**Hand-over after the visit: steering servo for radio-controlled cars**

The customer makes components for RC car brands and will tool and assemble this product on its own lines. It needs a standard-size steering servo for ready-to-run 1:12 cars and as a spare: a closed unit that turns its output to the angle set by the receiver's pulse.

**Performance at 6 V**
- 6 kg·cm (0.59 N·m) at stall, 0.2 N·m lasting.
- 350°/s unloaded, about 0.17 s for 60°.
- ±90° for pulses of 0.5 to 2.5 ms, neutral at 1.5 ms.
- At most 1.5 A from the receiver.
- Wheels held against a kerb for a minute must not burn it out.

**It must fit**
- A bay of 41 × 20.5 mm with a slot for the lead at one end, and 32 mm free below the mounting face.
- Four M3 screws on 49.5 × 9.5 mm, in standard grommets (4.8 mm seats, 2.3 mm flange).
- Output axis 9.7 mm from the middle of that pattern, toward the lead. Spline tip 16.6 mm above the mounting face.
- Horns with 25 teeth on 5.9 mm, 4 mm deep, held by a 2.6 mm self-tapping screw. Links sit 15 mm or more from the axis.
- A 300 mm lead with a three-way 2.54 mm servo plug. It must stand a 20 N pull.

**Use**
- −10 to 50 °C, damp air. Every car has a servo saver between horn and wheels.
- At most 50 g with the lead.

**Volume and cost**
- 100,000 a year, at a works cost of no more than 4 US dollars, tools included.
- Loose wires soldered inside the case are the customer's main cause of rework. It wants none.

The customer has a tool room, presses, die casting, plastics moulding, small turned parts and gear cutting, plating and circuit assembly. It buys motors, bearings, springs, cable, magnets and fasteners from the usual trade suppliers.

# The design

## What the steering asks of the output

6 kg·cm is 0.588 N·m. 350°/s is 58.3 rpm. At stall a link on a 15 mm horn pulls with 0.59 / 0.015 = 39 N. The servo saver takes the shocks, so I size the teeth for stall and treat 0.2 N·m as the lasting load.

## A gear ratio with almost no room

A flat brushed motor of size 030 (15.5 × 12 × 18 mm) gives 4.3 mN·m at 1.3 A, inside the 1.5 A limit. I estimate that lead and bridge leave 95% of its torque, that four meshes pass 66%, and that the greased train slows it from 14,700 to 12,900 rpm.

- Torque needs at least 0.588 / (0.0043 × 0.95 × 0.66) = 218:1.
- Speed allows at most 12,900 × 6 / 350 = 221:1.

48/10 × 37/8 × 31/9 × 26/9 gives 220.9:1.

## Choices weighed

| Choice | Taken | Alternative, and why it loses |
|---|---|---|
| Motor | Brushed, four switches | Brushless: six switches and rotor timing, against the 4-dollar aim |
| Stages | Four | Three: a tenth less loss needs only about 197:1, but with 26:9 last the others still need 8.3:1 each. An 8-tooth pinion then needs 66 teeth, 20 mm even at module 0.3, in a hollow 17.6 mm wide. Five: another 10% loss needs about 242:1, so only 320°/s |
| Axes | Compound gears on two pins | All axes in a row: the centres add up to 37.7 mm before any wheel radius, in a 40 mm body |
| Gears | Moulded plastic | Cut brass: the four gears hold about 2.3 cm³, so 20 g in place of 3 g. Half the width still adds 7 g and uses up the mass limit, and each gear must be cut |
| Angle sensor | Potentiometer under the output | Magnetic sensor: its chip belongs at the output, about 20 mm above the main board, so it needs a second board and wires |
| Case | Three layers | Two halves split lengthwise: the seam would cut through every pin and bush seat |

## Folding the train over the motor

Motor and potentiometer stand side by side under a deck. Gear 1 lies low on the centre pin. Gear 2 turns on a far pin only 0.4 mm off the motor's axis, so that pin stands on a hood over the motor pinion and gear 2 is shaped like a hat over the hood. Gear 3 is high on the centre pin, wheel up, and drives the output.

| Stage | Teeth, module | Wheel face | Wheel torque at stall | Tooth force |
|---|---|---|---|---|
| 1 | 10:48, 0.3 | 1.0 mm | 0.018 N·m | 2.5 N |
| 2 | 8:37, 0.4 | 1.7 mm | 0.073 N·m | 10 N |
| 3 | 9:31, 0.45 | 3.3 mm | 0.23 N·m | 32 N |
| 4 | 9:26, 0.6 | 5.7 mm | 0.59 N·m | 74 N |

The force is torque over the wheel's pitch radius: 590 / 8.02 = 74 N in the last stage. Module and face grow with it. Profile shift thickens the small pinions' teeth. I estimate up to 75 MPa at the roots at stall and a third of that at the lasting torque. The stall figure is close to what damp, warm resin carries, so it needs testing.

Glass-filled PBT and nylon alternate along the train, so no mesh runs like on like.

## Where the tooth forces go

Both tooth forces on gear 3 push the centre pin sideways the same way. Its top end takes about 69 N. The socket in the roof therefore dips into a recess in gear 3 and bears on 2.65 mm: 69 / (1.5 × 2.65) = 17 MPa. Stopping above the wheel would leave 0.95 mm and 48 MPa. A brace across the roof backs the socket.

The output turns in two bronze bushes of 6 × 9 × 3 mm. With the link's pull the lower one carries up to 100 N, or 100 / (6 × 2.4) = 6.9 MPa between the chamfers. At this pressure and 58 rpm, ball bearings would be money spent for nothing. The nylon journals are 5.92 mm, because damp nylon swells.

A lug on the output meets stops at ±95°. The potentiometer's track covers 220°, so it keeps 15° in hand at each end.

## Pieces

| Piece | Material | Process, and what it asks |
|---|---|---|
| Top case, middle case, bottom cover | PA6-GF30 | Injection moulded: draft, thin walls, cored bosses |
| Output gear, second gear | PA6-GF30 | Injection moulded; the second gear's gate is countersunk away |
| First gear, third gear | PBT-GF30 | Injection moulded, gated round the bore so no tooth has a weld line; the third is countersunk too |
| Motor pinion | Brass C360 | Turned, drilled, hobbed |
| Strain relief | TPU | Moulded over the lead |
| Board | FR4 | Etched, parts placed and reflowed |

At 100,000 a year, moulds pay for shapes such as the hat and the splined output gear, which need no further tooth cutting.

Bought: motor, 5 kΩ potentiometer, two hardened needle rollers as gear pins, two bushes, lead with plug, four 2 × 30 screws and one 2 × 6.

## No wires to solder inside the case

The board lies under the motor. The motor's two tags and the potentiometer's three legs go straight through it and are soldered from the open side. The lead is soldered to the board on the bench. Its strain relief has a collar on each side of the end wall. In a 20 N pull the inner one bears first on about 9 mm² of the bottom cover's end wall, 2.2 MPa.

The controller halves the drive after 2 s of stall. Half the current makes a quarter of the heat: about 2 W in place of 7.8 W.

## Building and opening it

1. Press the pins into the deck. Screw in the potentiometer. Glue in the motor with its pinion on; a peg lets it in one way round only.
2. Fit the board with its lead from below and solder the five joints.
3. From above, fit gear 1, gear 2, the output with its lower bush, then gear 3. Grease them.
4. Fit the top case with its upper bush, then the bottom cover and four long screws from below.

The same four screws open it, and the gears lift out upward. The motor is glued and soldered, so it isn't a spare.

## Check against the brief

| Target | Verdict |
|---|---|
| 0.59 N·m stall | To be tested: 0.0043 × 0.95 × 220.9 × 0.66 = 0.596 N·m, only 1% over 0.588. At 50 °C copper resists about 12% more and ferrite magnets are about 6% weaker, leaving 0.50 N·m: the motor must be stronger, or the buyer must say at what temperature 6 kg·cm is due |
| 0.2 N·m lasting | To be tested: about 0.44 A, 0.9 W of heat |
| 350°/s | To be tested: 12,900 × 6 / 220.9 = 350°/s, no margin |
| ±90°, pulse range | To be tested: the stops leave ±95° free and the controller is set for these pulses |
| 1.5 A | To be tested: 1.3 A at stall. Reversed at full speed, the motor's own voltage, 0.0043 / 1.3 × 1,351 rad/s = 4.5 V, would add to the supply and draw (6 + 4.5) / 4.6 Ω = 2.3 A for a moment. The controller must therefore first short the motor through the bridge, which takes nothing from the receiver, until the potentiometer shows less than 35°/s, a tenth of full speed. Only then may it reverse the motor, at (6 + 0.45) / 4.6 Ω = 1.4 A. This isn't in the model yet. At −10 °C copper resists about 12% less, which makes it 1.6 A, so the drive must be cut back too. That slows each reversal a little, and the peak has to be measured |
| One minute held | To be tested |
| Bay 41 × 20.5 mm | Met, body 40 × 19.4 mm; the lead leaves at the output's end, but the buyer must confirm that the slot passes its 6.8 mm collar |
| 32 mm below the face | Met, 28.4 mm |
| Screw pattern, grommets, output axis, tip height | Met: 49.5 × 9.5, 4.8 and 2.3, 9.7, 16.6 mm |
| Horn spline and screw | Met: 25 teeth, 5.9 × 4 mm, 2.1 mm core hole |
| Lead and plug | Met, 300 mm, three-way |
| 20 N pull | To be tested |
| 50 g | Met on an estimate of 43 g |
| −10 to 50 °C, damp | To be tested |
| 100,000 a year | Not shown: moulded parts serve it, but cavities and cycle times have to be worked out |
| 4 dollars | Not shown: pieces, labour and tools must be costed before release; plastic gears, brushed motor and bronze bushes serve it |
| No loose wires soldered inside | Met: motor and potentiometer have none, and the lead is soldered to the board on the bench |

Weak spots that stay open:

- **Free play.** Backlash alone gives about 0.6° at the output. Bore and bush play may bring it to 1.85° when dry, and mould tolerances further. Closer moulded bores would risk binding, so the buyer must say how much play is allowed.
- **Hard blocks.** Hitting a rigid block at full speed adds the rotor's momentum, by estimate 0.95 N·m in all, and can break a tooth. The servo saver has to take that, so I need from the buyer the torque at which it yields.
- **Water and dust.** Neither seams nor shaft are sealed, so this is not a servo for wet running. If the buyer wants that, both need seals.
- **Hunting.** The control may hum or hunt slightly with no load; the controller's dead band must be set to prevent it.

design.py (build123d, millimetres) builds the pieces and their assembly, and ends with product, the parts list, where each made piece names the folder of its shop programs. Its other words: bodies: what moves as one, the first standing still; joins: how the copies of a body hold; joints: a tree, each at 0 in the pose drawn; stops: copies that meet at the end of a range; couples: gears, screws, belts and cables; cables: drawn only; order: each copy with the way it comes from, and how far; show: about six seconds of the product at work; yearly: how many are made in a year; spec: the ratings, loads, sizes and flows of such a product; drives: what moves each axis; tolerances: datums, sizes and fits that matter, by piece. Part 1 of 2:

FILE: design.py
"""Standard-size RC steering servo, 6 kg cm: a can motor, four spur stages, a potentiometer and a board in a case of three layers."""
from math import acos, cos, pi, radians, sin, tan

from build123d import *


# ---- Case. Its three layers share one origin, under the middle of the base.
CASE_L, CASE_W, CORNER_R = 40, 19.4, 0.8  # at the upper seam
LOW_SEAM, HIGH_SEAM, SEAM_BREAK = 5, 26.3, 0.1
DRAFT, WALL, INSIDE_R = 0.5, 1.1, 0.4
SCREW_X, SCREW_Y, COLUMN_R = 17.7, 7.4, 2.2
SCREW_D, CASE_SCREW_L, POT_SCREW_L = 2, 30, 6  # thread-forming screws, lengths
SCREW_HOLE, SCREW_PILOT, SCREW_PITCH, HEAD_D, HEAD_H = 2.2, 1.7, 0.6, 3.4, 1.1  # holes and pitch
LIP_H, LIP_T, LIP_INSET, LIP_PLAY, LEAD_IN = 1, 0.8, 0.85, 0.05, 0.3  # the lips that set the top case on the middle case
LIP_RIBS_X, LIP_RIB_Y, LIP_GRIP = (-13, 3), 4, 0.03  # crush ribs on them take out the play
CRUSH_R, SEAT_PLAY, SEAT_GRIP = 0.35, 0.06, 0.08  # a ribbed seat is this much wider than what it holds, and its ribs this much tighter

# ---- Top case
SHOULDER_Z, PLATEAU_Z, PLATEAU_W, PLATEAU_DRAFT, EDGE_BLEND = 38.4, 39, 17.2, 5, 0.15
SHOULDER = [(-CASE_L / 2, 34.7), (-3, SHOULDER_Z), (16, SHOULDER_Z), (CASE_L / 2, 36.1)]
NOSE_X, NOSE_R, NOSE_RUN, NOSE_DROP, NOSE_CROWN = -14.6, 41, 4, 4.7, 14
TAIL_X, TAIL_SLOPE = 18.2, 19
PANEL_X, PANEL_L, PANEL_W, PANEL_DEPTH = -7.6, 10.8, 15.6, 0.5
DIMPLE_X, DIMPLE_Y, DIMPLE_D, DIMPLE_DEPTH = -4.2, 5.6, 2, 0.3
WAVE_X, WAVE_RISE, WAVE_SPAN, WAVE_W = -0.2, 1.3, 7.6, 1.2
CONE_D, CONE_TOP_D, CONE_Z, RING_D, RING_Z, SHAFT_HOLE = 14.4, 11, 40.4, 10.3, 40.8, 6.3
FLANGE_L, FLANGE_W, FLANGE_Z, FLANGE_T, FLANGE_DRAFT = 54.8, 19.3, 28.4, 2.3, 3
SEAT_D, SEAT_PITCH, THROAT_W = 4.8, (49.5, 9.5), 2.5  # standard servo bay: four grommets on M3 screws
RIB_L, RIB_W, RIB_H = 47.5, 1.6, 0.7
TOP_WALL = 0.9

# ---- Bottom cover
BEVEL_Z, BEVEL_ANGLE, BASE_BLEND = 2.8, 20, 0.3
RELIEF_X, RELIEF_Y, RELIEF_H = 15.4, 5.2, 1.7
COVER_ROOM_L, COVER_ROOM_W, COVER_LIP_L, COVER_PLAY = 37.2, 15.4, 31.4, 0.1

# ---- Motor, potentiometer, board
BOARD_X, BOARD_L, BOARD_W, BOARD_T, BOARD_Z = -1, 32, 15, 0.8, 3.15
BOARD_CORNER, BOARD_NOTCH, BOARD_NECK = 2.8, (3, 6), (1.8, 13.4)  # its end is necked to lie between two cheeks of the case
TAG_HOLE, LEAD_HOLE, LEG_HOLE = 1.4, 0.8, 1
LEDGES_X, LEDGE_Y, LEDGE_T, CHEEK_H, CHEEK_PLAY = (-0.9, 13.8), 5.7, 1.15, 0.6, 0.05  # four ribs of the middle case seat the board
PIPS_Y, PIP_D, PIP_TIP_D, PIP_CRUSH, PIP_RIB_T = (7, 6.15), 0.8, 0.3, 0.04, 0.9  # four pips of the cover press it against them
MOTOR_D, MOTOR_FLATS, MOTOR_L, MOTOR_CAP_L, MOTOR_GAP = 15.5, 12, 18, 2.5, 0.15  # a flat can of size 030
MOTOR_BOSS_D, MOTOR_BOSS_H, MOTOR_REAR_H, MOTOR_SHAFT_D = 5, 1, 0.3, 1.5
KEY_Y, KEY_D, KEY_H, KEY_HOLE = 5, 1.2, 0.8, 1.6  # a peg under the deck and one hole in the can let the motor in one way round only
TAG_Y, TAG_W, TAG_T, TAG_L = 5.6, 1.2, 0.3, 2.2
CRADLE_H, CRADLE_T, GLUE_GAP = 9, 1, 0.05
PINION_L, PINION_BORE = 2, 1.5
KNURL_RIDGES, KNURL_D, KNURL_ROOT_D = 18, 1.6, 1.44  # on the motor's shaft; they cut into the pinion's drilled bore
POT_D, POT_H, POT_BUSH_D, POT_BUSH_H, POT_TRACK = 13, 6, 4, 2.5, 220  # the track in degrees
POT_EAR, POT_EAR_ANGLE, POT_EAR_T = 8.6, 215, 0.5
POT_SHAFT_D, POT_FLATS, POT_KEY_L, POT_PINCH = 3, 2, 2.8, 0.08
LEG_Y, LEG_PITCH, LEG_W, LEG_TIP_W, LEG_T, LEG_OUT = 5.8, 2.2, 0.9, 0.6, 0.4, 1.2  # its three legs reach through the board
BOARD_TOP = BOARD_Z + BOARD_T
MOTOR_Z = BOARD_TOP + MOTOR_GAP + MOTOR_L

# ---- Gear train
# Module, pinion teeth, wheel teeth, pressure angle, the pinion's profile shift, tip diameters of pinion and wheel, backlash.
# The shift makes pinion and wheel equally strong: at stall the roots carry about 40, 55, 75 and 70 MPa, notch included, and a third of that at the lasting torque.
STAGES = [
    (0.3, 10, 48, 20, 0.4, 3.84, 14.76, 0.09),
    (0.4, 8, 37, 22.5, 0.4, 4.28, 15.6, 0.07),
    (0.45, 9, 31, 25, 0.35, 5.18, 14.88, 0.05),
    (0.6, 9, 26, 22.5, 0.35, 6.95, 17, 0.05),
]
MOTOR_CENTRES, PIN_CENTRES, OUTPUT_CENTRES = 8.7, 9.1, 10.8  # from the centre pin
PINION_FOOT, WHEEL_FOOT = 0.25, 0.1  # in modules: how far the mate's tips reach into the round root
CENTRES = [MOTOR_CENTRES, PIN_CENTRES, PIN_CENTRES, OUTPUT_CENTRES]
RATIOS = [wheel / pinion for _, pinion, wheel, *_ in STAGES]  # 221 : 1 in all
OUTPUT_X = 9.7
CENTRE_X = OUTPUT_X - OUTPUT_CENTRES
FAR_X, MOTOR_X = CENTRE_X - PIN_CENTRES, CENTRE_X - MOTOR_CENTRES
PIN_D, CENTRE_PIN_L, FAR_PIN_L, PIN_TOP, PIN_END = 1.5, 17.8, 9.8, 37.6, 0.15  # needle rollers
PIN_SEAT, PIN_SLIP, GEAR_BORE = 1.49, 1.51, 1.54  # the pins are pressed into the deck, snug in the top case and free in the gears
PIN_BOSS_D, FAR_BOSS_D, BRACE_T, BRACE_R = 3.6, 3.2, 0.9, 4.2  # a brace across the roof backs the centre pin's boss
END_PLAY, TOP_PLAY = 0.1, 0.2  # under and over the gears
THRUST_H, WHEEL_GAP = 0.2, 0.3  # the boss under gear 1, and the gap between wheels
WHEEL_T, WEB_T, RECESS_D = [1, 1.7, 3.3, 5.7], 1.6, 9.2  # face widths; the two thick wheels are cored to a web
DECK_T, DECK_WALL, DECK_RIB_T = 1, 1.25, 1.2
DECK_Z = MOTOR_Z + DECK_T
GEAR1_Z = DECK_Z + THRUST_H + END_PLAY
GEAR2_Z = GEAR1_Z + WHEEL_T[0] + WHEEL_GAP
GEAR3_Z = OUTPUT_Z = GEAR2_Z + WHEEL_T[1] + WHEEL_GAP
WHEEL3_Z = OUTPUT_Z + WHEEL_T[3] + WHEEL_GAP
GEAR_TOP = WHEEL3_Z + WHEEL_T[2]
PINION_Z = DECK_Z + END_PLAY
HOOD_D, HOOD_ROOF_Z, HOOD_Z, HOOD_CUT, HOOD_DRAFT = 6.8, 25.6, 29.7, 1, 4  # over the motor pinion; it carries the far pin
DOME_D, DOME_WALL, GEAR2_HUB_D = 7.4, 1, 5.4  # gear 2 is a hat over the hood
RING_GATE_D, GEAR2_SINK_D, GEAR3_SINK_D = 2.3, 2.4, 3.2  # the gate round the bore of gears 1 and 2, and the countersinks that take the gates off gears 2 and 3
OUTPUT_GATE_R, OUTPUT_GATE_D, GATE_NOTCH = 6, 2, 0.4  # the gate under the output wheel, and the depth of the notches that its stub passes through

# ---- Output
SPLINE_TEETH, SPLINE_D, SPLINE_ROOT_D, SPLINE_Z, SPLINE_TOP = 25, 5.9, 5.3, 41, 45  # 25T standard servo spline
HORN_HOLE, HORN_HOLE_DEPTH = 2.1, 7.5  # for a 2.6 mm self-tapping horn screw
INDEX_R, INDEX_ANGLE, INDEX_D = 2, -22, 0.7
BUSH_BORE, BUSH_D, BUSH_H, BUSH_RIBS = 6, 9, 3, 6  # sintered bronze rings
JOURNAL_D, NECK_L, HUB_D, HEEL_R = 5.92, 1.1, 6.3, 3.9  # the journals leave room for the nylon to swell; the heel is the hub's shoulder, on the side away from gear 3
UPPER_BUSH_Z = RING_Z - 1 - BUSH_H
SOCKET_H = WHEEL_T[3] - WEB_T
LOWER_BUSH_Z = OUTPUT_Z + SOCKET_H - BUSH_H
TRAVEL, OVER_TRAVEL = 90, 5  # degrees each way: what the controller commands, and how much further on the stops lie
NEUTRAL_US, SWING_US, STALL_MS = 1500, 1000, 2000  # standard servo pulse: at neutral, and more or less for full travel; how long full drive may stall
LUG_R, LUG_W, LUG_H, STOP_Y, STOP_T = 6.9, 2.6, 2.6, 4.6, (2.6, 4.8)  # stop lug, and the stops at their tip and their foot
LIP_GAPS = (8.4, 5.2)  # the lips are open where the output wheel passes them, at the sides and at the end

# ---- Solder pads
LEAD_PADS = [(6.6, k * 2) for k in (-1, 0, 1)]  # ground, plus, pulse
POT_PADS = [(OUTPUT_X + k * LEG_PITCH, LEG_Y) for k in (-1, 0, 1)]  # ground, wiper, 3.3 V
MOTOR_PADS = [(MOTOR_X, side * TAG_Y) for side in (-1, 1)]

# ---- Lead
WIRE_D, WIRE_PITCH, WIRE_WEB, LEAD_Z = 1.2, 1.25, 0.6, 4
BOOT_L, BOOT_W, BOOT_H = 5, 5.4, 2.8
COIL_X, COIL_Y, COIL_R, COIL_QUARTERS, LEAD_TAIL = 59, -15.5, 11.8, 13, 19  # the 300 mm lead lies coiled beside the case
COLLAR_W, COLLAR_H, COLLAR_T = 6.8, 4.2, 0.9
BOOT_SQUEEZE = 0.3  # the case squeezes the strain relief
PLUG_L, PLUG_W, PLUG_T, PLUG_PITCH = 14.5, 7.9, 2.7, 2.54  # JR servo plug

SLOPE = tan(radians(DRAFT))
BASE_L, BASE_W = (size - 2 * SLOPE * (HIGH_SEAM - LOW_SEAM) for size in (CASE_L, CASE_W))
CORNERS = [(sx * SCREW_X, sy * SCREW_Y) for sx in (-1, 1) for sy in (-1, 1)]
EAR_AT = (OUTPUT_X + POT_EAR * cos(radians(POT_EAR_ANGLE)), POT_EAR * sin(radians(POT_EAR_ANGLE)))
UP = (Align.CENTER, Align.CENTER, Align.MIN)
DOWN = (Align.CENTER, Align.CENTER, Align.MAX)


def level(z):
    return Plane.XY.offset(z)


def polar(radius, angle):
    return radius * cos(angle), radius * sin(angle)


def drafted(plan, height, angle=DRAFT):
    """A level sketch extruded up (down, if height is negative), its sides leaning in by angle as they go."""
    way, prisms = (0, 0, 1 if height > 0 else -1), []
    for outline in plan.sketch.faces():
        with BuildPart() as prism:
            extrude(outline, amount=abs(height), dir=way)
            draft([face for face in prism.faces() if abs(face.normal_at().Z) < 0.5], Plane(outline.center(), z_dir=way), angle)
        prisms.append(prism.part)
    return prisms


def involute(base_r, radius):
    """The angle through which an involute has turned at this radius."""
    roll = acos(min(base_r / radius, 1))
    return tan(roll) - roll


def gear_outline(teeth, base_r, half_base, foot_r, tip_r, tooth_at):
    """Involute teeth, 2 x half_base radians thick on the base circle; below foot_r one round joins flank to flank. One tooth points to tooth_at degrees."""
    step = 2 * pi / teeth
    flank = [(r, half_base - involute(base_r, r)) for r in (foot_r + (tip_r - foot_r) * (k / 6) ** 1.5 for k in range(7))]
    half_gap = step / 2 - flank[0][1]
    lean = half_gap + acos(min(base_r / foot_r, 1))
    root_r = foot_r * (cos(half_gap) - sin(half_gap) * (1 - sin(lean)) / cos(lean))
    with BuildSketch() as outline:
        with BuildLine():
            for tooth in range(teeth):
                middle = radians(tooth_at) + tooth * step
                rise = [polar(r, middle - half) for r, half in flank]
                fall = [polar(r, middle + half) for r, half in reversed(flank)]
                Spline(rise)
                ThreePointArc(rise[-1], polar(tip_r, middle), fall[0])
                Spline(fall)
                ThreePointArc(fall[-1], polar(root_r, middle + step / 2), polar(foot_r, middle + step / 2 + half_gap))
        make_face()
    return outline.sketch


def pinion_base(stage):
    """The pinion's base radius, and half the angle of a tooth there."""
    module, teeth, _, angle, shift, *_ = STAGES[stage]
    alpha = radians(angle)
    return module * teeth / 2 * cos(alpha), (pi / 2 + 2 * shift * tan(alpha)) / teeth + tan(alpha) - alpha


def pinion_outline(stage, toward):
    """A tooth faces the wheel."""
    module, teeth, *_, tip_d, wheel_d, _ = STAGES[stage]
    return gear_outline(teeth, *pinion_base(stage), CENTRES[stage] - wheel_d / 2 + PINION_FOOT * module, tip_d / 2, toward)


def wheel_outline(stage, toward):
    """A gap faces the pinion. The teeth fill the pinion's gaps, less the backlash."""
    module, _, teeth, *_, pinion_d, tip_d, backlash = STAGES[stage]
    (pinion_r, pinion_half), ratio = pinion_base(stage), RATIOS[stage]
    base_r, pitch_r = pinion_r * ratio, CENTRES[stage] * ratio / (ratio + 1)
    half_base = pi / teeth + involute(base_r, pitch_r) * (1 + 1 / ratio) - pinion_half / ratio - backlash / (2 * pitch_r)
    return gear_outline(teeth, base_r, half_base, CENTRES[stage] - pinion_d / 2 + WHEEL_FOOT * module, tip_d / 2, toward + 180 / teeth)


def ribbed_seat(diameter, ribs, depth):
    """The hole for a round part, with crush ribs that centre it and a lead-in at z = 0"""
    with BuildPart() as seat:
        with BuildSketch():
            Circle((diameter + SEAT_PLAY) / 2)
            with PolarLocations((diameter - SEAT_GRIP) / 2 + CRUSH_R, ribs, 180 / ribs):
                Circle(CRUSH_R, mode=Mode.SUBTRACT)
        extrude(amount=depth)
        Cone(diameter / 2 + LEAD_IN / 2 + SEAT_PLAY, diameter / 2 - LEAD_IN / 2, LEAD_IN, align=UP)
    return seat.part


def across_lead(x, width, height, radius=0.6):
    """A rounded section of the strain relief, square to the lead."""
    with BuildSketch(Plane.YZ.offset(x)) as outline:
        with Locations((0, LEAD_Z)):
            RectangleRounded(width, height, radius)
    return outline.sketch


def lead_notch():
    """Shared between middle case and bottom cover."""
    with BuildPart() as notch:
        extrude(across_lead(BASE_L / 2, BOOT_W, BOOT_H - BOOT_SQUEEZE, 0.2), amount=2, both=True)
    return notch.part


# ---------------------------------------------------------------- top case
def plateau_block():
    """The raised part of the top: drafted sides, a round nose over the motor, a steep tail."""
    centre, foot = NOSE_X + NOSE_R, PLATEAU_Z - NOSE_DROP
    with BuildPart() as block:
        with BuildSketch(Plane.YZ):
            with Locations((0, foot)):
                Trapezoid(PLATEAU_W + 2 * NOSE_DROP * tan(radians(PLATEAU_DRAFT)), NOSE_DROP, 90 - PLATEAU_DRAFT, align=(Align.CENTER, Align.MIN))
        extrude(amount=CASE_L / 2, both=True)
        with BuildSketch(Plane.XZ):
            with BuildLine():
                RadiusArc((NOSE_X - NOSE_RUN, foot), (NOSE_X, PLATEAU_Z), NOSE_CROWN)
                Polyline((NOSE_X, PLATEAU_Z), (centre, PLATEAU_Z), (centre, foot), (NOSE_X - NOSE_RUN, foot))
            make_face()
        revolve(axis=Axis((centre, 0, 0), (0, 0, 1)), mode=Mode.INTERSECT)
        split(bisect_by=Plane((TAIL_X, 0, PLATEAU_Z), z_dir=(cos(radians(TAIL_SLOPE)), 0, sin(radians(TAIL_SLOPE)))), keep=Keep.BOTTOM)
        with BuildSketch(level(SHOULDER_Z)):  # the wavy groove between boss and panel
            with BuildLine():
                for x in (WAVE_X, WAVE_X - WAVE_W):
                    wave = Spline([(x + WAVE_RISE * (k % 2), k * WAVE_SPAN / 2) for k in range(-2, 3)], tangents=[(0, 1)] * 5)
                    Line((x, -CASE_W / 2), wave @ 0)
                    Line(wave @ 1, (x, CASE_W / 2))
                for y in (-CASE_W / 2, CASE_W / 2):
                    Line((WAVE_X, y), (WAVE_X - WAVE_W, y))
            make_face()
        extrude(amount=1, dir=(0, 0, 1), mode=Mode.SUBTRACT)
        with BuildSketch(level(PLATEAU_Z), mode=Mode.PRIVATE) as panel:
            with Locations((PANEL_X, 0)):
                RectangleRounded(PANEL_L, PANEL_W, 0.5)
        add(drafted(panel, -PANEL_DEPTH, PLATEAU_DRAFT), mode=Mode.SUBTRACT)
        fillet([edge for edge in block.edges() if edge.bounding_box().min.Z > PLATEAU_Z - EDGE_BLEND], EDGE_BLEND)
        with Locations(*[(DIMPLE_X, side * DIMPLE_Y, PLATEAU_Z - PANEL_DEPTH - DIMPLE_DEPTH) for side in (-1, 1)]):
            Cone(DIMPLE_D / 2 - DIMPLE_DEPTH, DIMPLE_D / 2, DIMPLE_DEPTH, align=UP, mode=Mode.SUBTRACT)
            Cone(0.4, 0.25, 0.2, align=UP)
    return block.part


def flange_plate():
    """Both mounting flanges, with their open seats and ribs."""
    with BuildPart() as plate:
        with BuildSketch(level(FLANGE_Z)):
            RectangleRounded(FLANGE_L, FLANGE_W, CORNER_R)
        extrude(amount=FLANGE_T, taper=FLANGE_DRAFT)
        fillet(plate.edges().group_by(Axis.Z)[-1], 0.2)
        with BuildSketch(level(FLANGE_Z + FLANGE_T), mode=Mode.PRIVATE) as seats:
            with GridLocations(*SEAT_PITCH, 2, 2):
                Circle(SEAT_D / 2)
            with GridLocations(FLANGE_L, SEAT_PITCH[1], 2, 2):
                Rectangle(SEAT_D, THROAT_W)
        add(drafted(seats, -FLANGE_T, 1), mode=Mode.SUBTRACT)
        with BuildSketch(level(FLANGE_Z + FLANGE_T)):
            SlotOverall(RIB_L, RIB_W)
        extrude(amount=RIB_H, taper=FLANGE_DRAFT)
        fillet(plate.edges().group_by(Axis.Z)[-1], 0.2)
    return plate.part


def top_skin():
    """The top case before it is hollowed."""
    with BuildPart() as skin:
        with BuildSketch(level(FLANGE_Z)) as plan:
            RectangleRounded(CASE_L, CASE_W, CORNER_R)
        extrude(amount=PLATEAU_Z - FLANGE_Z, taper=DRAFT)
        with BuildSketch(Plane.XZ):
            Polygon((-CASE_L / 2, 0), (CASE_L / 2, 0), *reversed(SHOULDER), align=None)
        extrude(amount=CASE_W, both=True, mode=Mode.INTERSECT)
        fillet([edge for edge in skin.edges() if edge.bounding_box().min.Z > FLANGE_Z + 1], 0.25)
        extrude(plan.sketch, amount=HIGH_SEAM - FLANGE_Z)
        chamfer(skin.edges().group_by(Axis.Z)[0], SEAM_BREAK)
        add(plateau_block())
        add(flange_plate())
        with Locations((OUTPUT_X, 0, PLATEAU_Z)):
            Cone(CONE_D / 2, CONE_TOP_D / 2, CONE_Z - PLATEAU_Z, align=UP)
            Cylinder(RING_D / 2, RING_Z - PLATEAU_Z, align=UP)
        fillet(skin.edges().group_by(Axis.Z)[-1], EDGE_BLEND)
    return skin.part


def nose_room(ceiling):
    """The hollow under the nose, where gear 2 stands above the sloping shoulder"""
    foot_x, foot_z = NOSE_X - NOSE_RUN + 2 * WALL, ceiling - NOSE_DROP + WALL
    with BuildPart() as room:
        with BuildSketch(Plane.XZ):
            Polygon((foot_x, foot_z), (CENTRE_X, foot_z), (CENTRE_X, ceiling), (NOSE_X + WALL, ceiling), align=None)
        extrude(amount=PLATEAU_W / 2 - WALL, both=True)
        draft(room.faces().filter_by(Axis.Y), level(ceiling), 2)
    return room.part


def screw_boss(height):
    """Cored right up to the roof"""
    with BuildPart() as boss:
        Cone(COLUMN_R - 0.1, COLUMN_R, height, align=UP)
        Cone(SCREW_PILOT / 2, SCREW_PILOT / 2 - SLOPE * height, height, align=UP, mode=Mode.SUBTRACT)
        Cone(SCREW_HOLE / 2, SCREW_PILOT / 2 - 0.05, LEAD_IN, align=UP, mode=Mode.SUBTRACT)
    return boss.part


def centre_brace(mouth, ceiling):
    """Across the roof, the way the tooth forces push the centre pin; its middle dips into gear 3"""
    clear_z = GEAR_TOP + WHEEL_GAP
    with BuildPart() as brace:
        with BuildSketch(Plane.YZ):
            half = [(PIN_BOSS_D / 2, mouth + LEAD_IN), (BRACE_R, clear_z), (CASE_W / 2, clear_z), (CASE_W / 2, ceiling)]
            Polygon(*half, *[(-y, z) for y, z in reversed(half)], align=None)
        extrude(amount=BRACE_T / 2, both=True)
    return brace.part


def stop_plan():
    """The two stops that the output's lug meets past the end of its travel; cored, so that the side wall does not sink"""
    skew, run = radians(OVER_TRAVEL), CASE_W / 2 - STOP_Y

    def across(y, wall):
        face_x = OUTPUT_X - LUG_W / 2 / cos(skew) - y * tan(skew)
        return [(face_x - wall, y), (face_x - STOP_T[0] - (STOP_T[1] - STOP_T[0]) * (y - STOP_Y) / run + wall, y)]

    with BuildSketch(level(WHEEL3_Z + LUG_H), mode=Mode.PRIVATE) as stops:
        Polygon(*across(STOP_Y, 0)[::-1], *across(CASE_W / 2, 0), align=None)
        Polygon(*across(STOP_Y + WALL, TOP_WALL)[::-1], *across(CASE_W / 2, TOP_WALL), align=None, mode=Mode.SUBTRACT)
        mirror(about=Plane.XZ)
    return stops


def gear_room():
    """The hollow of the top case, with its bosses and stops left standing"""
    rebate_z, ceiling = HIGH_SEAM + LIP_H + 0.2, SHOULDER_Z - WALL
    with BuildPart() as room:
        with BuildSketch(level(rebate_z)):
            Rectangle(CASE_L - 2 * TOP_WALL, CASE_W - 2 * TOP_WALL)
        extrude(amount=ceiling - rebate_z, taper=DRAFT)
        with BuildSketch(Plane.XZ):
            Polygon((-CASE_L / 2, 0), (CASE_L / 2, 0), *[(x, z - WALL) for x, z in reversed(SHOULDER)], align=None)
        extrude(amount=CASE_W, both=True, mode=Mode.INTERSECT)
        fillet([edge for edge in room.edges() if edge.bounding_box().min.Z > FLANGE_Z], INSIDE_R)
        add(nose_room(ceiling))
        with BuildSketch(level(HIGH_SEAM)):  # the rebate for the middle case's lips
            Rectangle(CASE_L - 2 * (LIP_INSET - LIP_PLAY), CASE_W - 2 * (LIP_INSET - LIP_PLAY))
        extrude(amount=rebate_z - HIGH_SEAM, taper=1)
        with Locations(*[(x, y, HIGH_SEAM) for x, y in CORNERS]):
            add(screw_boss(ceiling - HIGH_SEAM), mode=Mode.SUBTRACT)
        with Locations((CENTRE_X, 0, 0)):
            add(centre_brace(WHEEL3_Z + WEB_T + TOP_PLAY, ceiling), mode=Mode.SUBTRACT)
        for x, boss_d, seat_z, lead_in in ((CENTRE_X, PIN_BOSS_D, WHEEL3_Z + WEB_T, LEAD_IN), (FAR_X, FAR_BOSS_D, GEAR_TOP, LEAD_IN / 2)):
            mouth = seat_z + TOP_PLAY
            with Locations((x, 0, mouth)):  # a socket for the top of each gear pin
                Cylinder(boss_d / 2, ceiling - mouth, align=UP, mode=Mode.SUBTRACT)
                Cylinder(PIN_SLIP / 2, PIN_TOP + PIN_END - mouth, align=UP)
                Cone(PIN_SLIP / 2 + lead_in, PIN_SLIP / 2, lead_in, align=UP)
        stops = stop_plan()
        add(drafted(stops, -LUG_H, 1), mode=Mode.SUBTRACT)
        extrude(stops.sketch, amount=ceiling - WHEEL3_Z - LUG_H, mode=Mode.SUBTRACT)
        with Locations((OUTPUT_X, 0, UPPER_BUSH_Z)):
            Cylinder(BUSH_D / 2 + WALL, BUSH_H, align=UP, mode=Mode.SUBTRACT)
            add(ribbed_seat(BUSH_D, BUSH_RIBS, BUSH_H))
            Cylinder(SHAFT_HOLE / 2, RING_Z - UPPER_BUSH_Z, align=UP)
    return room.part


def make_top_case():
    with BuildPart() as case:
        add(top_skin())
        add(gear_room(), mode=Mode.SUBTRACT)
    return case.part


# ---------------------------------------------------------------- middle case
def far_pin_hood():
    """Open toward gear 1, and slim enough for that gear to pass straight down beside it"""
    with BuildPart() as hood:
        with BuildSketch(level(DECK_Z), mode=Mode.PRIVATE) as plan:
            with Locations((FAR_X, 0)):
                Circle(HOOD_D / 2)
            split(bisect_by=Plane.YZ.offset(FAR_X + HOOD_CUT), keep=Keep.BOTTOM)
        add(drafted(plan, HOOD_ROOF_Z + WALL - DECK_Z, 1))
        with Locations((FAR_X, 0, HOOD_ROOF_Z)):
            Cone(FAR_BOSS_D / 2, FAR_BOSS_D / 2 - SLOPE * (HOOD_Z - HOOD_ROOF_Z), HOOD_Z - HOOD_ROOF_Z, align=UP)
    return hood.part


def motor_room():
    """The hollow under the deck, with the screw columns, motor cradle and potentiometer boss left standing"""
    depth, seat_h, pinion_r = MOTOR_Z - LOW_SEAM, MOTOR_BOSS_H + END_PLAY, MOTOR_BOSS_D / 2 - SEAT_GRIP
    with BuildPart() as room:
        with BuildSketch(level(LOW_SEAM)):
            Rectangle(CASE_L - 2 * (DECK_WALL - SLOPE * depth), CASE_W - 2 * (DECK_WALL - SLOPE * depth))
        extrude(amount=depth, taper=DRAFT)
        fillet(room.edges().group_by(Axis.Z)[-1], INSIDE_R)
        with Locations(*[(x, y, MOTOR_Z) for x, y in CORNERS]):
            Cone(COLUMN_R - SLOPE * depth, COLUMN_R, depth, align=DOWN, mode=Mode.SUBTRACT)
        with BuildSketch(level(MOTOR_Z), mode=Mode.PRIVATE) as cradle:  # two cross walls take the motor by its flats
            for side, width in ((-1, 2 * SCREW_Y), (1, CASE_W)):
                with Locations((MOTOR_X + side * ((MOTOR_FLATS + CRADLE_T) / 2 + GLUE_GAP), 0)):
                    Rectangle(CRADLE_T, width)
        add(drafted(cradle, -CRADLE_H), mode=Mode.SUBTRACT)
        with Locations((MOTOR_X, KEY_Y, MOTOR_Z)):
            Cone(KEY_D / 2 - LEAD_IN / 2, KEY_D / 2, KEY_H, align=DOWN, mode=Mode.SUBTRACT)
        with BuildSketch(level(MOTOR_Z), mode=Mode.PRIVATE) as pin_boss:
            with Locations((CENTRE_X, 0)):
                Circle(PIN_BOSS_D / 2)
                Rectangle(PIN_BOSS_D / 2 + CRADLE_T / 2, PIN_BOSS_D - WALL, align=(Align.MAX, Align.CENTER))
        add(drafted(pin_boss, PIN_TOP - CENTRE_PIN_L - WALL - MOTOR_Z), mode=Mode.SUBTRACT)
        with BuildSketch(level(MOTOR_Z), mode=Mode.PRIVATE) as ear_boss:
            with Locations(EAR_AT):
                Circle(SCREW_D)
                Rectangle(CRADLE_T, CASE_W / 2, align=(Align.CENTER, Align.MAX))
        add(drafted(ear_boss, -POT_H), mode=Mode.SUBTRACT)
        with Locations((*EAR_AT, MOTOR_Z)):
            Cylinder(SCREW_PILOT / 2, POT_H, align=DOWN)
        with Locations((MOTOR_X, 0, MOTOR_Z)):  # the motor's boss, and its pinion under the hood
            add(ribbed_seat(MOTOR_BOSS_D, 3, seat_h))
            Cone(pinion_r, pinion_r - tan(radians(HOOD_DRAFT)) * (HOOD_ROOF_Z - MOTOR_Z), HOOD_ROOF_Z - MOTOR_Z, align=UP)
        with Locations((OUTPUT_X, 0, MOTOR_Z)):  # the potentiometer's bush and shaft
            Cylinder(POT_BUSH_D / 2 + 0.03, POT_BUSH_H + LEAD_IN, align=UP)
            Cone(POT_BUSH_D / 2 + LEAD_IN, POT_BUSH_D / 2, LEAD_IN, align=UP)
            Cone(POT_SHAFT_D / 2 + 0.3, POT_SHAFT_D / 2 + 0.2, LOWER_BUSH_Z + BUSH_H - END_PLAY - MOTOR_Z, align=UP)
    return room.part


def board_ledges():
    """Four ribs whose ends seat the board; they stand clear of the cover's lips. The two at the lead end have cheeks that centre it"""
    free_y, neck_y = COVER_ROOM_W / 2 - COVER_PLAY, BOARD_NECK[1] / 2 + CHEEK_PLAY
    with BuildPart() as ledges:
        with BuildSketch(level(MOTOR_Z), mode=Mode.PRIVATE) as plan:
            with Locations(*[(x, LEDGE_Y) for x in LEDGES_X]):
                Rectangle(LEDGE_T, CASE_W / 2 - TOP_WALL - LEDGE_Y, align=(Align.CENTER, Align.MIN))
        add(drafted(plan, BOARD_TOP - MOTOR_Z))
        with Locations((0, free_y, LOW_SEAM + LIP_H + TOP_PLAY)):
            Box(CASE_L, CASE_W, LOW_SEAM, align=(Align.CENTER, Align.MIN, Align.MAX), mode=Mode.SUBTRACT)
        with BuildSketch(Plane.YZ.offset(LEDGES_X[1])):
            Polygon((neck_y, BOARD_TOP), (neck_y, BOARD_TOP - LEAD_IN), (neck_y + LEAD_IN, BOARD_TOP - CHEEK_H), (free_y, BOARD_TOP - CHEEK_H), (free_y, BOARD_TOP), align=None)
        extrude(amount=LEDGE_T / 2 - SLOPE * (MOTOR_Z - BOARD_TOP), both=True)
        mirror(about=Plane.XZ)
    return ledges.part


def lip_ribs():
    """Six crush ribs set the top case, and so the upper ends of the pins, true on the middle case"""
    inset = LIP_INSET - LIP_PLAY - LIP_GRIP + CRUSH_R
    along = [(x, side * (CASE_W / 2 - inset)) for x in LIP_RIBS_X for side in (-1, 1)]
    ends = [(side * (CASE_L / 2 - inset), side * LIP_RIB_Y) for side in (-1, 1)]
    with BuildPart() as ribs:
        with Locations(*[(x, y, HIGH_SEAM) for x, y in along + ends]):
            Cylinder(CRUSH_R, LIP_H - LEAD_IN / 2, align=UP)
        chamfer(ribs.edges().group_by(Axis.Z)[-1], LEAD_IN / 2)
    return ribs.part


def screw_cores(way):
    """The screw holes of the middle case are cored from both ends"""
    length = (HIGH_SEAM - LOW_SEAM) / 2
    with BuildPart() as cores:
        with Locations(*[Location((x, y, LOW_SEAM + length), (90 - 90 * way, 0, 0)) for x, y in CORNERS]):
            Cone(SCREW_HOLE / 2, SCREW_HOLE / 2 + SLOPE * length, length, align=UP)
    return cores.part


def make_middle_case():
    with BuildPart() as case:
        with BuildSketch(level(HIGH_SEAM), mode=Mode.PRIVATE) as plan:
            RectangleRounded(CASE_L, CASE_W, CORNER_R)
        add(drafted(plan, LOW_SEAM - HIGH_SEAM))
        with BuildSketch(level(HIGH_SEAM)):  # a lip along each side, between the columns
            RectangleRounded(CASE_L - 2 * LIP_INSET, CASE_W - 2 * LIP_INSET, 0.5)
            with Locations(*CORNERS):
                Rectangle(2 * (COLUMN_R + COVER_PLAY), 2 * (COLUMN_R + COVER_PLAY), mode=Mode.SUBTRACT)
            with Locations((OUTPUT_X, 0)):
                Rectangle(LIP_GAPS[0], CASE_W, mode=Mode.SUBTRACT)
                Rectangle(CASE_L / 2, LIP_GAPS[1], align=(Align.MIN, Align.CENTER), mode=Mode.SUBTRACT)
        extrude(amount=LIP_H)
        chamfer(case.edges().group_by(Axis.Z)[-1], LEAD_IN / 2)
        add(lip_ribs())
        with BuildSketch(level(HIGH_SEAM + LIP_H), mode=Mode.PRIVATE) as tray:  # the gear deck lies below the seam
            Rectangle(CASE_L - 2 * (LIP_INSET + LIP_T), CASE_W - 2 * (LIP_INSET + LIP_T))
            with Locations(*CORNERS):
                Circle(COLUMN_R, mode=Mode.SUBTRACT)
        add(drafted(tray, DECK_Z - HIGH_SEAM - LIP_H), mode=Mode.SUBTRACT)
        add(far_pin_hood())
        with Locations((CENTRE_X, 0, DECK_Z)):
            Cylinder(PIN_BOSS_D / 2, THRUST_H, align=UP)
        with BuildSketch(level(DECK_Z), mode=Mode.PRIVATE) as ribs:  # ribs that brace the output's boss
            with Locations((OUTPUT_X, 0)):
                Rectangle(DECK_RIB_T, CASE_W - 2 * DECK_WALL)
                Rectangle(CASE_L / 2 - DECK_WALL - OUTPUT_X, DECK_RIB_T, align=(Align.MIN, Align.CENTER))
        add(drafted(ribs, HIGH_SEAM - DECK_Z))
        with BuildSketch(Plane.YZ.offset(OUTPUT_X)):  # the output wheel's gate passes over the two cross ribs
            with Locations(*[(side * OUTPUT_GATE_R, HIGH_SEAM) for side in (-1, 1)]):
                Trapezoid(OUTPUT_GATE_D + 2 * (LEAD_IN + GATE_NOTCH), GATE_NOTCH, 45, rotation=180, align=(Align.CENTER, Align.MIN))
        extrude(amount=DECK_RIB_T, both=True, mode=Mode.SUBTRACT)
        with BuildSketch(level(HIGH_SEAM), mode=Mode.PRIVATE) as gussets:  # their tops keep the lower bush in
            with Locations((OUTPUT_X, 0)):
                Rectangle(1, BUSH_D - 2 * LEAD_IN)
                Rectangle(BUSH_D / 2 - LEAD_IN, 1, align=(Align.MIN, Align.CENTER))
        add(drafted(gussets, LOWER_BUSH_Z - 2 * END_PLAY - HIGH_SEAM))
        with Locations((OUTPUT_X, 0, DECK_Z)):  # the output's lower journal
            Cone(JOURNAL_D / 2 + 0.05, JOURNAL_D / 2, LOWER_BUSH_Z - 2 * END_PLAY - DECK_Z, align=UP)
            Cylinder(JOURNAL_D / 2, LOWER_BUSH_Z + BUSH_H - END_PLAY - DECK_Z, align=UP)
        chamfer(case.edges().group_by(Axis.Z)[-1], LEAD_IN)
        for x, length, mouth in ((CENTRE_X, CENTRE_PIN_L, DECK_Z + THRUST_H), (FAR_X, FAR_PIN_L, HOOD_Z)):
            with Locations((x, 0, mouth)):
                Cylinder(PIN_SEAT / 2, mouth - PIN_TOP + length, align=DOWN, mode=Mode.SUBTRACT)
                Cone(PIN_SEAT / 2, (PIN_SEAT + LEAD_IN) / 2, LEAD_IN / 2, align=DOWN, mode=Mode.SUBTRACT)
        add(motor_room(), mode=Mode.SUBTRACT)
        add(board_ledges())
        for way in (-1, 1):
            add(screw_cores(way), mode=Mode.SUBTRACT)
        add(lead_notch(), mode=Mode.SUBTRACT)
    return case.part


# ---------------------------------------------------------------- bottom cover
def cover_skin():
    """The bottom cover before it is hollowed."""
    run = BEVEL_Z * tan(radians(BEVEL_ANGLE))
    with BuildPart() as skin:
        with BuildSketch(level(LOW_SEAM), mode=Mode.PRIVATE) as plan:
            RectangleRounded(BASE_L, BASE_W, CORNER_R)
        add(drafted(plan, -LOW_SEAM, 1))
        for plane, size in ((Plane.XZ, BASE_L), (Plane.YZ, BASE_W)):
            with BuildSketch(plane):
                Polygon((size / 2 - run, 0), (size / 2 + run, 0), (size / 2 + run, 2 * BEVEL_Z), align=None)
                mirror(about=Plane.YZ)
            extrude(amount=CASE_L, both=True, mode=Mode.SUBTRACT)
        chamfer(skin.edges().group_by(Axis.Z)[-1], SEAM_BREAK)
        with BuildSketch(mode=Mode.PRIVATE) as reliefs:  # the corners are cut back for the screw heads
            with GridLocations(2 * RELIEF_X + 10, 2 * RELIEF_Y + 10, 2, 2):
                RectangleRounded(10, 10, HEAD_D / 2 + 0.5)
        add(drafted(reliefs, RELIEF_H, FLANGE_DRAFT), mode=Mode.SUBTRACT)
        fillet(skin.edges().group_by(Axis.Z)[0], BASE_BLEND)
    return skin.part


def cover_room():
    """The hollow of the bottom cover, with the four pips left standing that press the board on its ledges"""
    with BuildPart() as room:
        with BuildSketch(level(LOW_SEAM), mode=Mode.PRIVATE) as plan:
            Rectangle(COVER_ROOM_L, COVER_ROOM_W)
        add(drafted(plan, WALL - LOW_SEAM, 1))
        fillet(room.edges().group_by(Axis.Z)[0], INSIDE_R)
        with BuildSketch(level(WALL), mode=Mode.PRIVATE) as pads:
            with GridLocations(2 * (RELIEF_X - WALL) + 10, 2 * (RELIEF_Y - WALL) + 10, 2, 2):
                RectangleRounded(10, 10, 3)
        add(drafted(pads, RELIEF_H, 1), mode=Mode.SUBTRACT)
        with BuildSketch(level(WALL), mode=Mode.PRIVATE) as ribs:  # one pair stands on the side walls, the other on the corner pads
            with Locations((LEDGES_X[0], PIPS_Y[0] - PIP_RIB_T / 2)):
                Rectangle(PIP_RIB_T, 2 * WALL, align=(Align.CENTER, Align.MIN))
            with Locations((LEDGES_X[1] - PIP_RIB_T / 2, PIPS_Y[1])):
                Rectangle(2 * WALL, PIP_RIB_T, align=(Align.MIN, Align.CENTER))
            mirror(about=Plane.XZ)
        add(drafted(ribs, RELIEF_H, 1), mode=Mode.SUBTRACT)
        with Locations(*[(x, side * y, WALL + RELIEF_H) for x, y in zip(LEDGES_X, PIPS_Y) for side in (-1, 1)]):
            Cone(PIP_D / 2, PIP_TIP_D / 2, BOARD_Z + PIP_CRUSH - WALL - RELIEF_H, align=UP, mode=Mode.SUBTRACT)
        with Locations(*[(x, y, RELIEF_H) for x, y in CORNERS]):
            Cone(COLUMN_R - 0.1, COLUMN_R - 0.2, LOW_SEAM - RELIEF_H, align=UP, mode=Mode.SUBTRACT)
            Cone(SCREW_HOLE / 2, SCREW_HOLE / 2 + 0.05, LOW_SEAM - RELIEF_H, align=UP)
    return room.part


def make_bottom_cover():
    lip_y = CASE_W / 2 - DECK_WALL + SLOPE * (MOTOR_Z - LOW_SEAM) - COVER_PLAY
    with BuildPart() as cover:
        add(cover_skin())
        add(cover_room(), mode=Mode.SUBTRACT)
        with BuildSketch(level(LOW_SEAM), mode=Mode.PRIVATE) as lips:  # between the columns of the middle case
            with GridLocations(1, lip_y + COVER_ROOM_W / 2, 1, 2):
                Rectangle(COVER_LIP_L, lip_y - COVER_ROOM_W / 2)
        add(drafted(lips, LIP_H, 2))
        add(lead_notch(), mode=Mode.SUBTRACT)
    return cover.part


# ---------------------------------------------------------------- gears
def output_socket():
    """The seat of the lower bush, the slot that turns the potentiometer, and a core on up the shaft"""
    core_h = SPLINE_TOP - HORN_HOLE_DEPTH - WALL - OUTPUT_Z
    with BuildPart() as socket:
        add(ribbed_seat(BUSH_D, BUSH_RIBS, SOCKET_H))
        with BuildSketch(level(SOCKET_H)):
            Rectangle(POT_SHAFT_D + 0.4, POT_FLATS + 0.2)
        extrude(amount=POT_KEY_L + LEAD_IN)
        with Locations((0, 0, SOCKET_H + POT_KEY_L / 2)):  # four crush ribs take the play out of the feedback
            with GridLocations(POT_SHAFT_D / 2, POT_FLATS - POT_PINCH + 2 * CRUSH_R, 2, 2):
                Cylinder(CRUSH_R, POT_KEY_L, align=UP, mode=Mode.SUBTRACT)
        Cone(POT_FLATS / 2, POT_FLATS / 2 - SLOPE * core_h, core_h, align=UP)
    return socket.part


def make_output_gear():
    tip, step, hub_h = SPLINE_TOP - OUTPUT_Z, 2 * pi / SPLINE_TEETH, UPPER_BUSH_Z - TOP_PLAY - OUTPUT_Z - WHEEL_T[3]
    with BuildPart() as gear:
        extrude(wheel_outline(3, 180), amount=WHEEL_T[3])
        with BuildSketch(level(WHEEL_T[3]), mode=Mode.PRIVATE) as hub:  # with its heel, which the upper bush holds down
            Polygon((0, 0), (HEEL_R, -HEEL_R), (HEEL_R, HEEL_R), align=None)
            Circle(HEEL_R, mode=Mode.INTERSECT)
            Circle(HUB_D / 2)
        add(drafted(hub, hub_h, 1.5))
        with Locations((0, 0, WHEEL_T[3])):
            Box(LUG_R, LUG_W, LUG_H, align=(Align.MIN, Align.CENTER, Align.MIN))  # stop lug
        Cylinder(JOURNAL_D / 2, SPLINE_Z - NECK_L - OUTPUT_Z, align=UP)
        with Locations((0, 0, SPLINE_Z - OUTPUT_Z)):  # a drafted neck leads from the journal to the spline
            Cone(JOURNAL_D / 2, SPLINE_D / 2, NECK_L, align=DOWN)
        with BuildSketch(level(SPLINE_Z - OUTPUT_Z)):
            tooth = [(SPLINE_ROOT_D, -0.42), (SPLINE_D, -0.12), (SPLINE_D, 0.12), (SPLINE_ROOT_D, 0.42)]
            Polygon(*[polar(d / 2, (k + turn) * step) for k in range(SPLINE_TEETH) for d, turn in tooth], align=None)
        extrude(amount=SPLINE_TOP - SPLINE_Z)
        with BuildSketch(Plane.XZ):  # lead-in for the horn
            Polygon((SPLINE_D / 2 - 0.15, tip), (SPLINE_D / 2 + 0.15, tip - 0.3), (SPLINE_D / 2 + 0.15, tip), align=None)
        revolve(axis=Axis.Z, mode=Mode.SUBTRACT)
        with Locations((0, 0, tip)):
            Cone(HORN_HOLE / 2 - SLOPE * HORN_HOLE_DEPTH, HORN_HOLE / 2, HORN_HOLE_DEPTH, align=DOWN, mode=Mode.SUBTRACT)
            Cone(HORN_HOLE / 2 - 0.1, HORN_HOLE / 2 + 0.15, 0.4, align=DOWN, mode=Mode.SUBTRACT)
            with PolarLocations(INDEX_R, 1, INDEX_ANGLE):
                Cone(INDEX_D / 4, INDEX_D / 2, 0.15, align=DOWN, mode=Mode.SUBTRACT)
        add(output_socket(), mode=Mode.SUBTRACT)
    return gear.part


def gear_bore(start, end):
    """With a lead-in at its start, where the pin enters"""
    with BuildPart() as bore:
        with Locations((0, 0, start)):
            Cylinder(GEAR_BORE / 2, end - start, align=UP)
            Cone(GEAR_BORE / 2 + LEAD_IN, GEAR_BORE / 2, LEAD_IN, align=UP)
    return bore.part


def gate_sink(diameter):
    """A 90 degree countersink in a gear's bore, with its mouth at z = 0"""
    with BuildPart() as sink:
        Cone(diameter / 2, GEAR_BORE / 2, (diameter - GEAR_BORE) / 2, align=UP)
    return sink.part


def make_gear_1():
    """Lowest on the centre pin: the motor drives its wheel"""
    height = GEAR3_Z - TOP_PLAY - GEAR1_Z
    with BuildPart() as gear:
        extrude(wheel_outline(0, 180), amount=WHEEL_T[0])
        extrude(pinion_outline(1, 180), amount=height)
        add(gear_bore(0, height), mode=Mode.SUBTRACT)
    return gear.part


def gear_2_hollow():
    """The dome over the hood, and the bore above it"""
    height = HOOD_Z + END_PLAY - GEAR2_Z
    with BuildPart() as hollow:
        Cone(DOME_D / 2, DOME_D / 2 - 0.1, height, align=UP)
        add(gear_bore(height, GEAR_TOP - GEAR2_Z))
    return hollow.part


def gear_2_moulding():
    """On the far pin; its wheel is the brim of a hat that covers the hood"""
    roof, hub_top = HOOD_Z + END_PLAY + WALL - GEAR2_Z, WHEEL3_Z - WHEEL_GAP - GEAR2_Z
    with BuildPart() as gear:
        extrude(wheel_outline(1, 0), amount=WHEEL_T[1])
        Cone(DOME_D / 2 + DOME_WALL, DOME_D / 2 + DOME_WALL - 0.1, roof, align=UP)
        fillet(gear.edges().group_by(Axis.Z)[-1], 0.5)
        Cylinder(GEAR2_HUB_D / 2, hub_top, align=UP)
        extrude(pinion_outline(2, 0), amount=GEAR_TOP - GEAR2_Z)
        add(gear_2_hollow(), mode=Mode.SUBTRACT)
    return gear.part


def make_gear_2():
    """Its gate is countersunk away, so that nothing stands on the thrust face"""
    with BuildPart() as gear:
        add(gear_2_moulding())
        with Locations(Location((0, 0, GEAR_TOP - GEAR2_Z), (180, 0, 0))):
            add(gate_sink(GEAR2_SINK_D), mode=Mode.SUBTRACT)
    return gear.part


def gear_3_hollow():
    """The bore, and the recess that cores the wheel and lets the centre pin's socket reach down into it"""
    floor = WHEEL3_Z + WEB_T - GEAR3_Z
    with BuildPart() as hollow:
        with Locations((0, 0, floor)):
            Cone(RECESS_D / 2 - 0.05, RECESS_D / 2, WHEEL_T[2] - WEB_T, align=UP)
        fillet(hollow.edges().group_by(Axis.Z)[0], 2 * INSIDE_R)
        Cylinder(GEAR_BORE / 2, floor, align=UP)
    return hollow.part


def gear_3_moulding():
    """High on the centre pin, wheel up; its pinion drives the output"""
    with BuildPart() as gear:
        extrude(pinion_outline(3, 0), amount=WHEEL3_Z - GEAR3_Z)
        with BuildSketch(level(WHEEL3_Z - GEAR3_Z)):
            add(wheel_outline(2, 180))
        extrude(amount=WHEEL_T[2])
        add(gear_3_hollow(), mode=Mode.SUBTRACT)
    return gear.part


def make_gear_3():
    """Its gate is countersunk away; the countersink leads the pin in, and takes the stub of gear 1's gate"""
    with BuildPart() as gear:
        add(gear_3_moulding())
        add(gate_sink(GEAR3_SINK_D), mode=Mode.SUBTRACT)
    return gear.part


def make_motor_pinion():
    with BuildPart() as pinion:
        extrude(pinion_outline(0, 0), amount=PINION_L)
        Cylinder(PINION_BORE / 2, PINION_L, align=UP, mode=Mode.SUBTRACT)
    return pinion.part


# ---------------------------------------------------------------- electrics
def lead_stretch(reach):
    """The flat lead where it passes the case's end wall, reach to either side."""
    with BuildPart() as lead:
        with BuildSketch(Plane.YZ.offset(BASE_L / 2)):
            with Locations((0, LEAD_Z)):
                Rectangle(2 * WIRE_PITCH, WIRE_WEB)
                with GridLocations(WIRE_PITCH, 1, 3, 1):
                    Circle(WIRE_D / 2)
        extrude(amount=reach, both=True)
    return lead.part

def make_strain_relief():
    """Moulded over the lead, to whose PVC it fuses. Its two collars lie either side of the case's end wall, in the case's coordinates."""
    outside, inside = BASE_L / 2 + 0.02, COVER_ROOM_L / 2 - 0.05
    with BuildPart() as boot:
        extrude(across_lead(inside, BOOT_W, BOOT_H), amount=BASE_L / 2 + BOOT_L - inside)
        fillet(boot.edges().group_by(Axis.X)[-1], 0.3)
        extrude(across_lead(outside, COLLAR_W, COLLAR_H), amount=COLLAR_T)
        extrude(across_lead(inside, COLLAR_W, COLLAR_H), amount=-COLLAR_T)
        add(lead_stretch(BOOT_L), mode=Mode.SUBTRACT)
    return boot.part


def board_outline():
    """Corners cut for the screw columns and the cheeks, and a notch for the lead; the same from either side."""
    left, right, edge = BOARD_X - BOARD_L / 2, BOARD_X + BOARD_L / 2, BOARD_W / 2
    (depth, width), neck_x, neck_y = BOARD_NOTCH, right - BOARD_NECK[0], BOARD_NECK[1] / 2
    half = [(right - depth / 2, width / 2 - depth / 2), (right, width / 2), (right, neck_y), (neck_x, neck_y), (neck_x - edge + neck_y, edge),
            (left + BOARD_CORNER, edge), (left, edge - BOARD_CORNER)]
    return half + [(x, -y) for x, y in reversed(half)]


def make_board():
    """Fitted with its parts facing the bottom cover, so its y is the case's -y"""
    with BuildPart() as board:
        with BuildSketch():
            Polygon(*board_outline(), align=None)
            for pads, hole in ((MOTOR_PADS, TAG_HOLE), (LEAD_PADS, LEAD_HOLE), (POT_PADS, LEG_HOLE)):
                with Locations(*[(x, -y) for x, y in pads]):
                    Circle(hole / 2, mode=Mode.SUBTRACT)
        extrude(amount=BOARD_T)
    return board.part


def make_motor():
    """The can's front lies on z = 0"""
    cap_z = MOTOR_REAR_H - MOTOR_L
    with BuildPart() as motor:
        with BuildSketch():
            Circle(MOTOR_D / 2)
            Rectangle(MOTOR_FLATS, MOTOR_D, mode=Mode.INTERSECT)
        extrude(amount=MOTOR_CAP_L - MOTOR_L)
        fillet(motor.edges().group_by(Axis.Z)[-1], 0.7)
        with BuildSketch(level(MOTOR_CAP_L - MOTOR_L)):  # end cap with the brushes
            Circle(MOTOR_D / 2 - 0.4)
            Rectangle(MOTOR_FLATS - 0.8, MOTOR_D, mode=Mode.INTERSECT)
        extrude(amount=MOTOR_REAR_H - MOTOR_CAP_L)
        Cylinder(MOTOR_BOSS_D / 2, MOTOR_BOSS_H, align=UP)
        with Locations((0, KEY_Y)):
            Cylinder(KEY_HOLE / 2, KEY_H + LEAD_IN, align=DOWN, mode=Mode.SUBTRACT)
        with Locations((0, 0, cap_z)):
            Cylinder(MOTOR_BOSS_D / 2, MOTOR_REAR_H, align=DOWN)
            with GridLocations(1, 2 * TAG_Y, 1, 2):
                Box(TAG_W, TAG_T, TAG_L, align=DOWN)
        with Locations((0, 0, MOTOR_BOSS_H)):
            Cylinder(MOTOR_SHAFT_D / 2 + 0.02, MOTOR_L, align=DOWN, mode=Mode.SUBTRACT)
    return motor.part


def make_motor_shaft():
    with BuildPart() as shaft:
        with Locations((0, 0, PINION_Z + PINION_L - MOTOR_Z)):
            Cylinder(MOTOR_SHAFT_D / 2, PINION_Z + PINION_L - MOTOR_Z + MOTOR_L - MOTOR_BOSS_H - END_PLAY, align=DOWN)
        chamfer(shaft.edges().filter_by(GeomType.CIRCLE), 0.15)
        with BuildSketch(level(PINION_Z - MOTOR_Z)):
            Polygon(*[polar((KNURL_D, KNURL_ROOT_D)[k % 2] / 2, k * pi / KNURL_RIDGES) for k in range(2 * KNURL_RIDGES)], align=None)
        extrude(amount=PINION_L - LEAD_IN)
    return shaft.part


def make_potentiometer():
    """Its front lies on z = 0; an ear at its back takes the screw, and three pointed legs go through the board"""
    waist_z, tip_z = BOARD_TOP + 1 - MOTOR_Z, BOARD_Z - LEG_OUT - MOTOR_Z
    half_leg = [(LEG_W / 2, -POT_H), (LEG_W / 2, waist_z), (LEG_TIP_W / 2, waist_z - LEAD_IN), (LEG_TIP_W / 2, tip_z + 2 * LEAD_IN), (0.1, tip_z)]
    with BuildPart() as pot:
        Cylinder(POT_D / 2, POT_H, align=DOWN)
        fillet(pot.edges().group_by(Axis.Z)[-1], 0.5)
        Cylinder(POT_BUSH_D / 2, POT_BUSH_H, align=UP)
        with BuildSketch(level(-POT_H)):
            Circle(POT_D / 2)
            with PolarLocations(POT_EAR / 2, 1, POT_EAR_ANGLE):
                SlotCenterToCenter(POT_EAR, HEAD_D)
            with PolarLocations(POT_EAR, 1, POT_EAR_ANGLE):
                Circle(SCREW_HOLE / 2, mode=Mode.SUBTRACT)
        extrude(amount=-POT_EAR_T)
        with BuildSketch(Plane.XZ.offset(-LEG_Y)):
            with GridLocations(LEG_PITCH, 1, 3, 1):
                Polygon(*half_leg[::-1], *[(-x, z) for x, z in half_leg], align=None)
        extrude(amount=LEG_T / 2, both=True)
        with Locations((0, 0, POT_BUSH_H)):
            Cylinder(POT_SHAFT_D / 2 + 0.02, POT_H, align=DOWN, mode=Mode.SUBTRACT)
    return pot.part


def make_potentiometer_shaft():
    key_z = OUTPUT_Z + SOCKET_H - MOTOR_Z
    with BuildPart() as shaft:
        with Locations((0, 0, key_z + POT_KEY_L)):
            Cylinder(POT_SHAFT_D / 2, key_z + POT_KEY_L + POT_H - POT_BUSH_H - END_PLAY, align=DOWN)
            with GridLocations(1, POT_FLATS + POT_SHAFT_D, 1, 2):
                Box(POT_SHAFT_D, POT_SHAFT_D, POT_KEY_L + LEAD_IN, align=DOWN, mode=Mode.SUBTRACT)
        chamfer(shaft.edges().group_by(Axis.Z)[-1], LEAD_IN)
    return shaft.part


def make_plug():
    """Three crimped sockets in one housing; the lead enters at x = 0. Two bevels key it"""
    with BuildPart() as plug:
        Box(PLUG_L, PLUG_W, PLUG_T, align=(Align.MIN, Align.CENTER, Align.MIN))
        chamfer(plug.edges().filter_by(Axis.X).group_by(Axis.Z)[0], 0.6)
        for x, length, size in ((0, 2, 1.8), (PLUG_L, 6, 0.9)):
            with Locations(*[(x, k * PLUG_PITCH, PLUG_T / 2) for k in (-1, 0, 1)]):
                Box(2 * length, size, size, mode=Mode.SUBTRACT)
        with Locations(*[(PLUG_L / 2, k * PLUG_PITCH, PLUG_T) for k in (-1, 0, 1)]):  # latch windows
            Box(4, 1.5, 0.4, align=DOWN, mode=Mode.SUBTRACT)
    return plug.part


# ---------------------------------------------------------------- standard parts
def make_pin(length):
    with BuildPart() as pin:
        Cylinder(PIN_D / 2, length, align=DOWN)
        chamfer(pin.edges().filter_by(GeomType.CIRCLE), 0.15)
    return pin.part


def make_output_bush():
    """One under the cone of the top case, one inside the output gear"""
    with BuildPart() as bush:
        Cylinder(BUSH_D / 2, BUSH_H, align=UP)
        Cylinder(BUSH_BORE / 2, BUSH_H, align=UP, mode=Mode.SUBTRACT)
        chamfer(bush.edges().filter_by(GeomType.CIRCLE), 0.2)
    return bush.part


def make_screw(length):
    """Pan head with a cross recess; it bears on z = 0."""
    point = 0.3 * SCREW_D
    with BuildPart() as screw:
        Cylinder(HEAD_D / 2, HEAD_H, align=UP)
        fillet(screw.edges().group_by(Axis.Z)[-1], 0.65)
        Cylinder(SCREW_D / 2, length - point, align=DOWN)
        with Locations((0, 0, point - length)):
            Cone(SCREW_PILOT / 2 - 0.2, SCREW_D / 2, point, align=DOWN)
        with Locations((0, 0, HEAD_H)):
            for turn in (0, 90):
                Box(1.9, 0.45, 0.8, rotation=(0, 0, turn), align=DOWN, mode=Mode.SUBTRACT)
    return screw.part


# ---------------------------------------------------------------- wires
PLUG_AT = (COIL_X + COIL_R, COIL_Y - LEAD_TAIL, 0)


def lead_wire(k):
    """From its hole in the board, in a loop to the strain relief, then round the coil to the plug; k is -1, 0 or 1."""
    (x, y), side, bend = LEAD_PADS[k + 1], k * WIRE_PITCH, 3.2 * WIRE_D
    entry, tip = COVER_ROOM_L / 2 - COLLAR_T, BASE_L / 2 + BOOT_L
    way = [((x, y, BOARD_TOP), (0, 0, 1)), ((x + bend, (y + side) / 2, BOARD_TOP + bend), (1, 0, 0)),
           ((entry - 0.9 * bend, side, LEAD_Z + 0.55 * bend), (0.45, 0, -0.9)), ((entry, side, LEAD_Z), (1, 0, 0)),
           ((tip, side, LEAD_Z), (1, 0, 0)), ((tip + 6, side - 0.7, LEAD_Z - 0.2), (1, -0.1, 0))]
    for quarter in range(COIL_QUARTERS + 1):
        angle = (1 - quarter) * pi / 2
        dx, dy = polar(COIL_R + side, angle)
        way.append(((COIL_X + dx, COIL_Y + dy, WIRE_PITCH * (0.5 + (COIL_QUARTERS - quarter) / 4)), (sin(angle), -cos(angle), 0)))
    way.append(((PLUG_AT[0] + k * PLUG_PITCH, PLUG_AT[1] - 1.5, PLUG_T / 2), (0, -1, 0)))
    return [["case", point, direction] for point, direction in way]


def screw_entry(length):
    thread = {"male": True, "d": SCREW_D, "pitch": -SCREW_PITCH, "from": [0, 0, 0], "to": [0, 0, -length]}
    return {"bought": f"thread-forming screw for plastics {SCREW_D} x {length}, small pan head, cross recess PH0", "material": "steel", "finish": "nickel", "threads": [thread]}
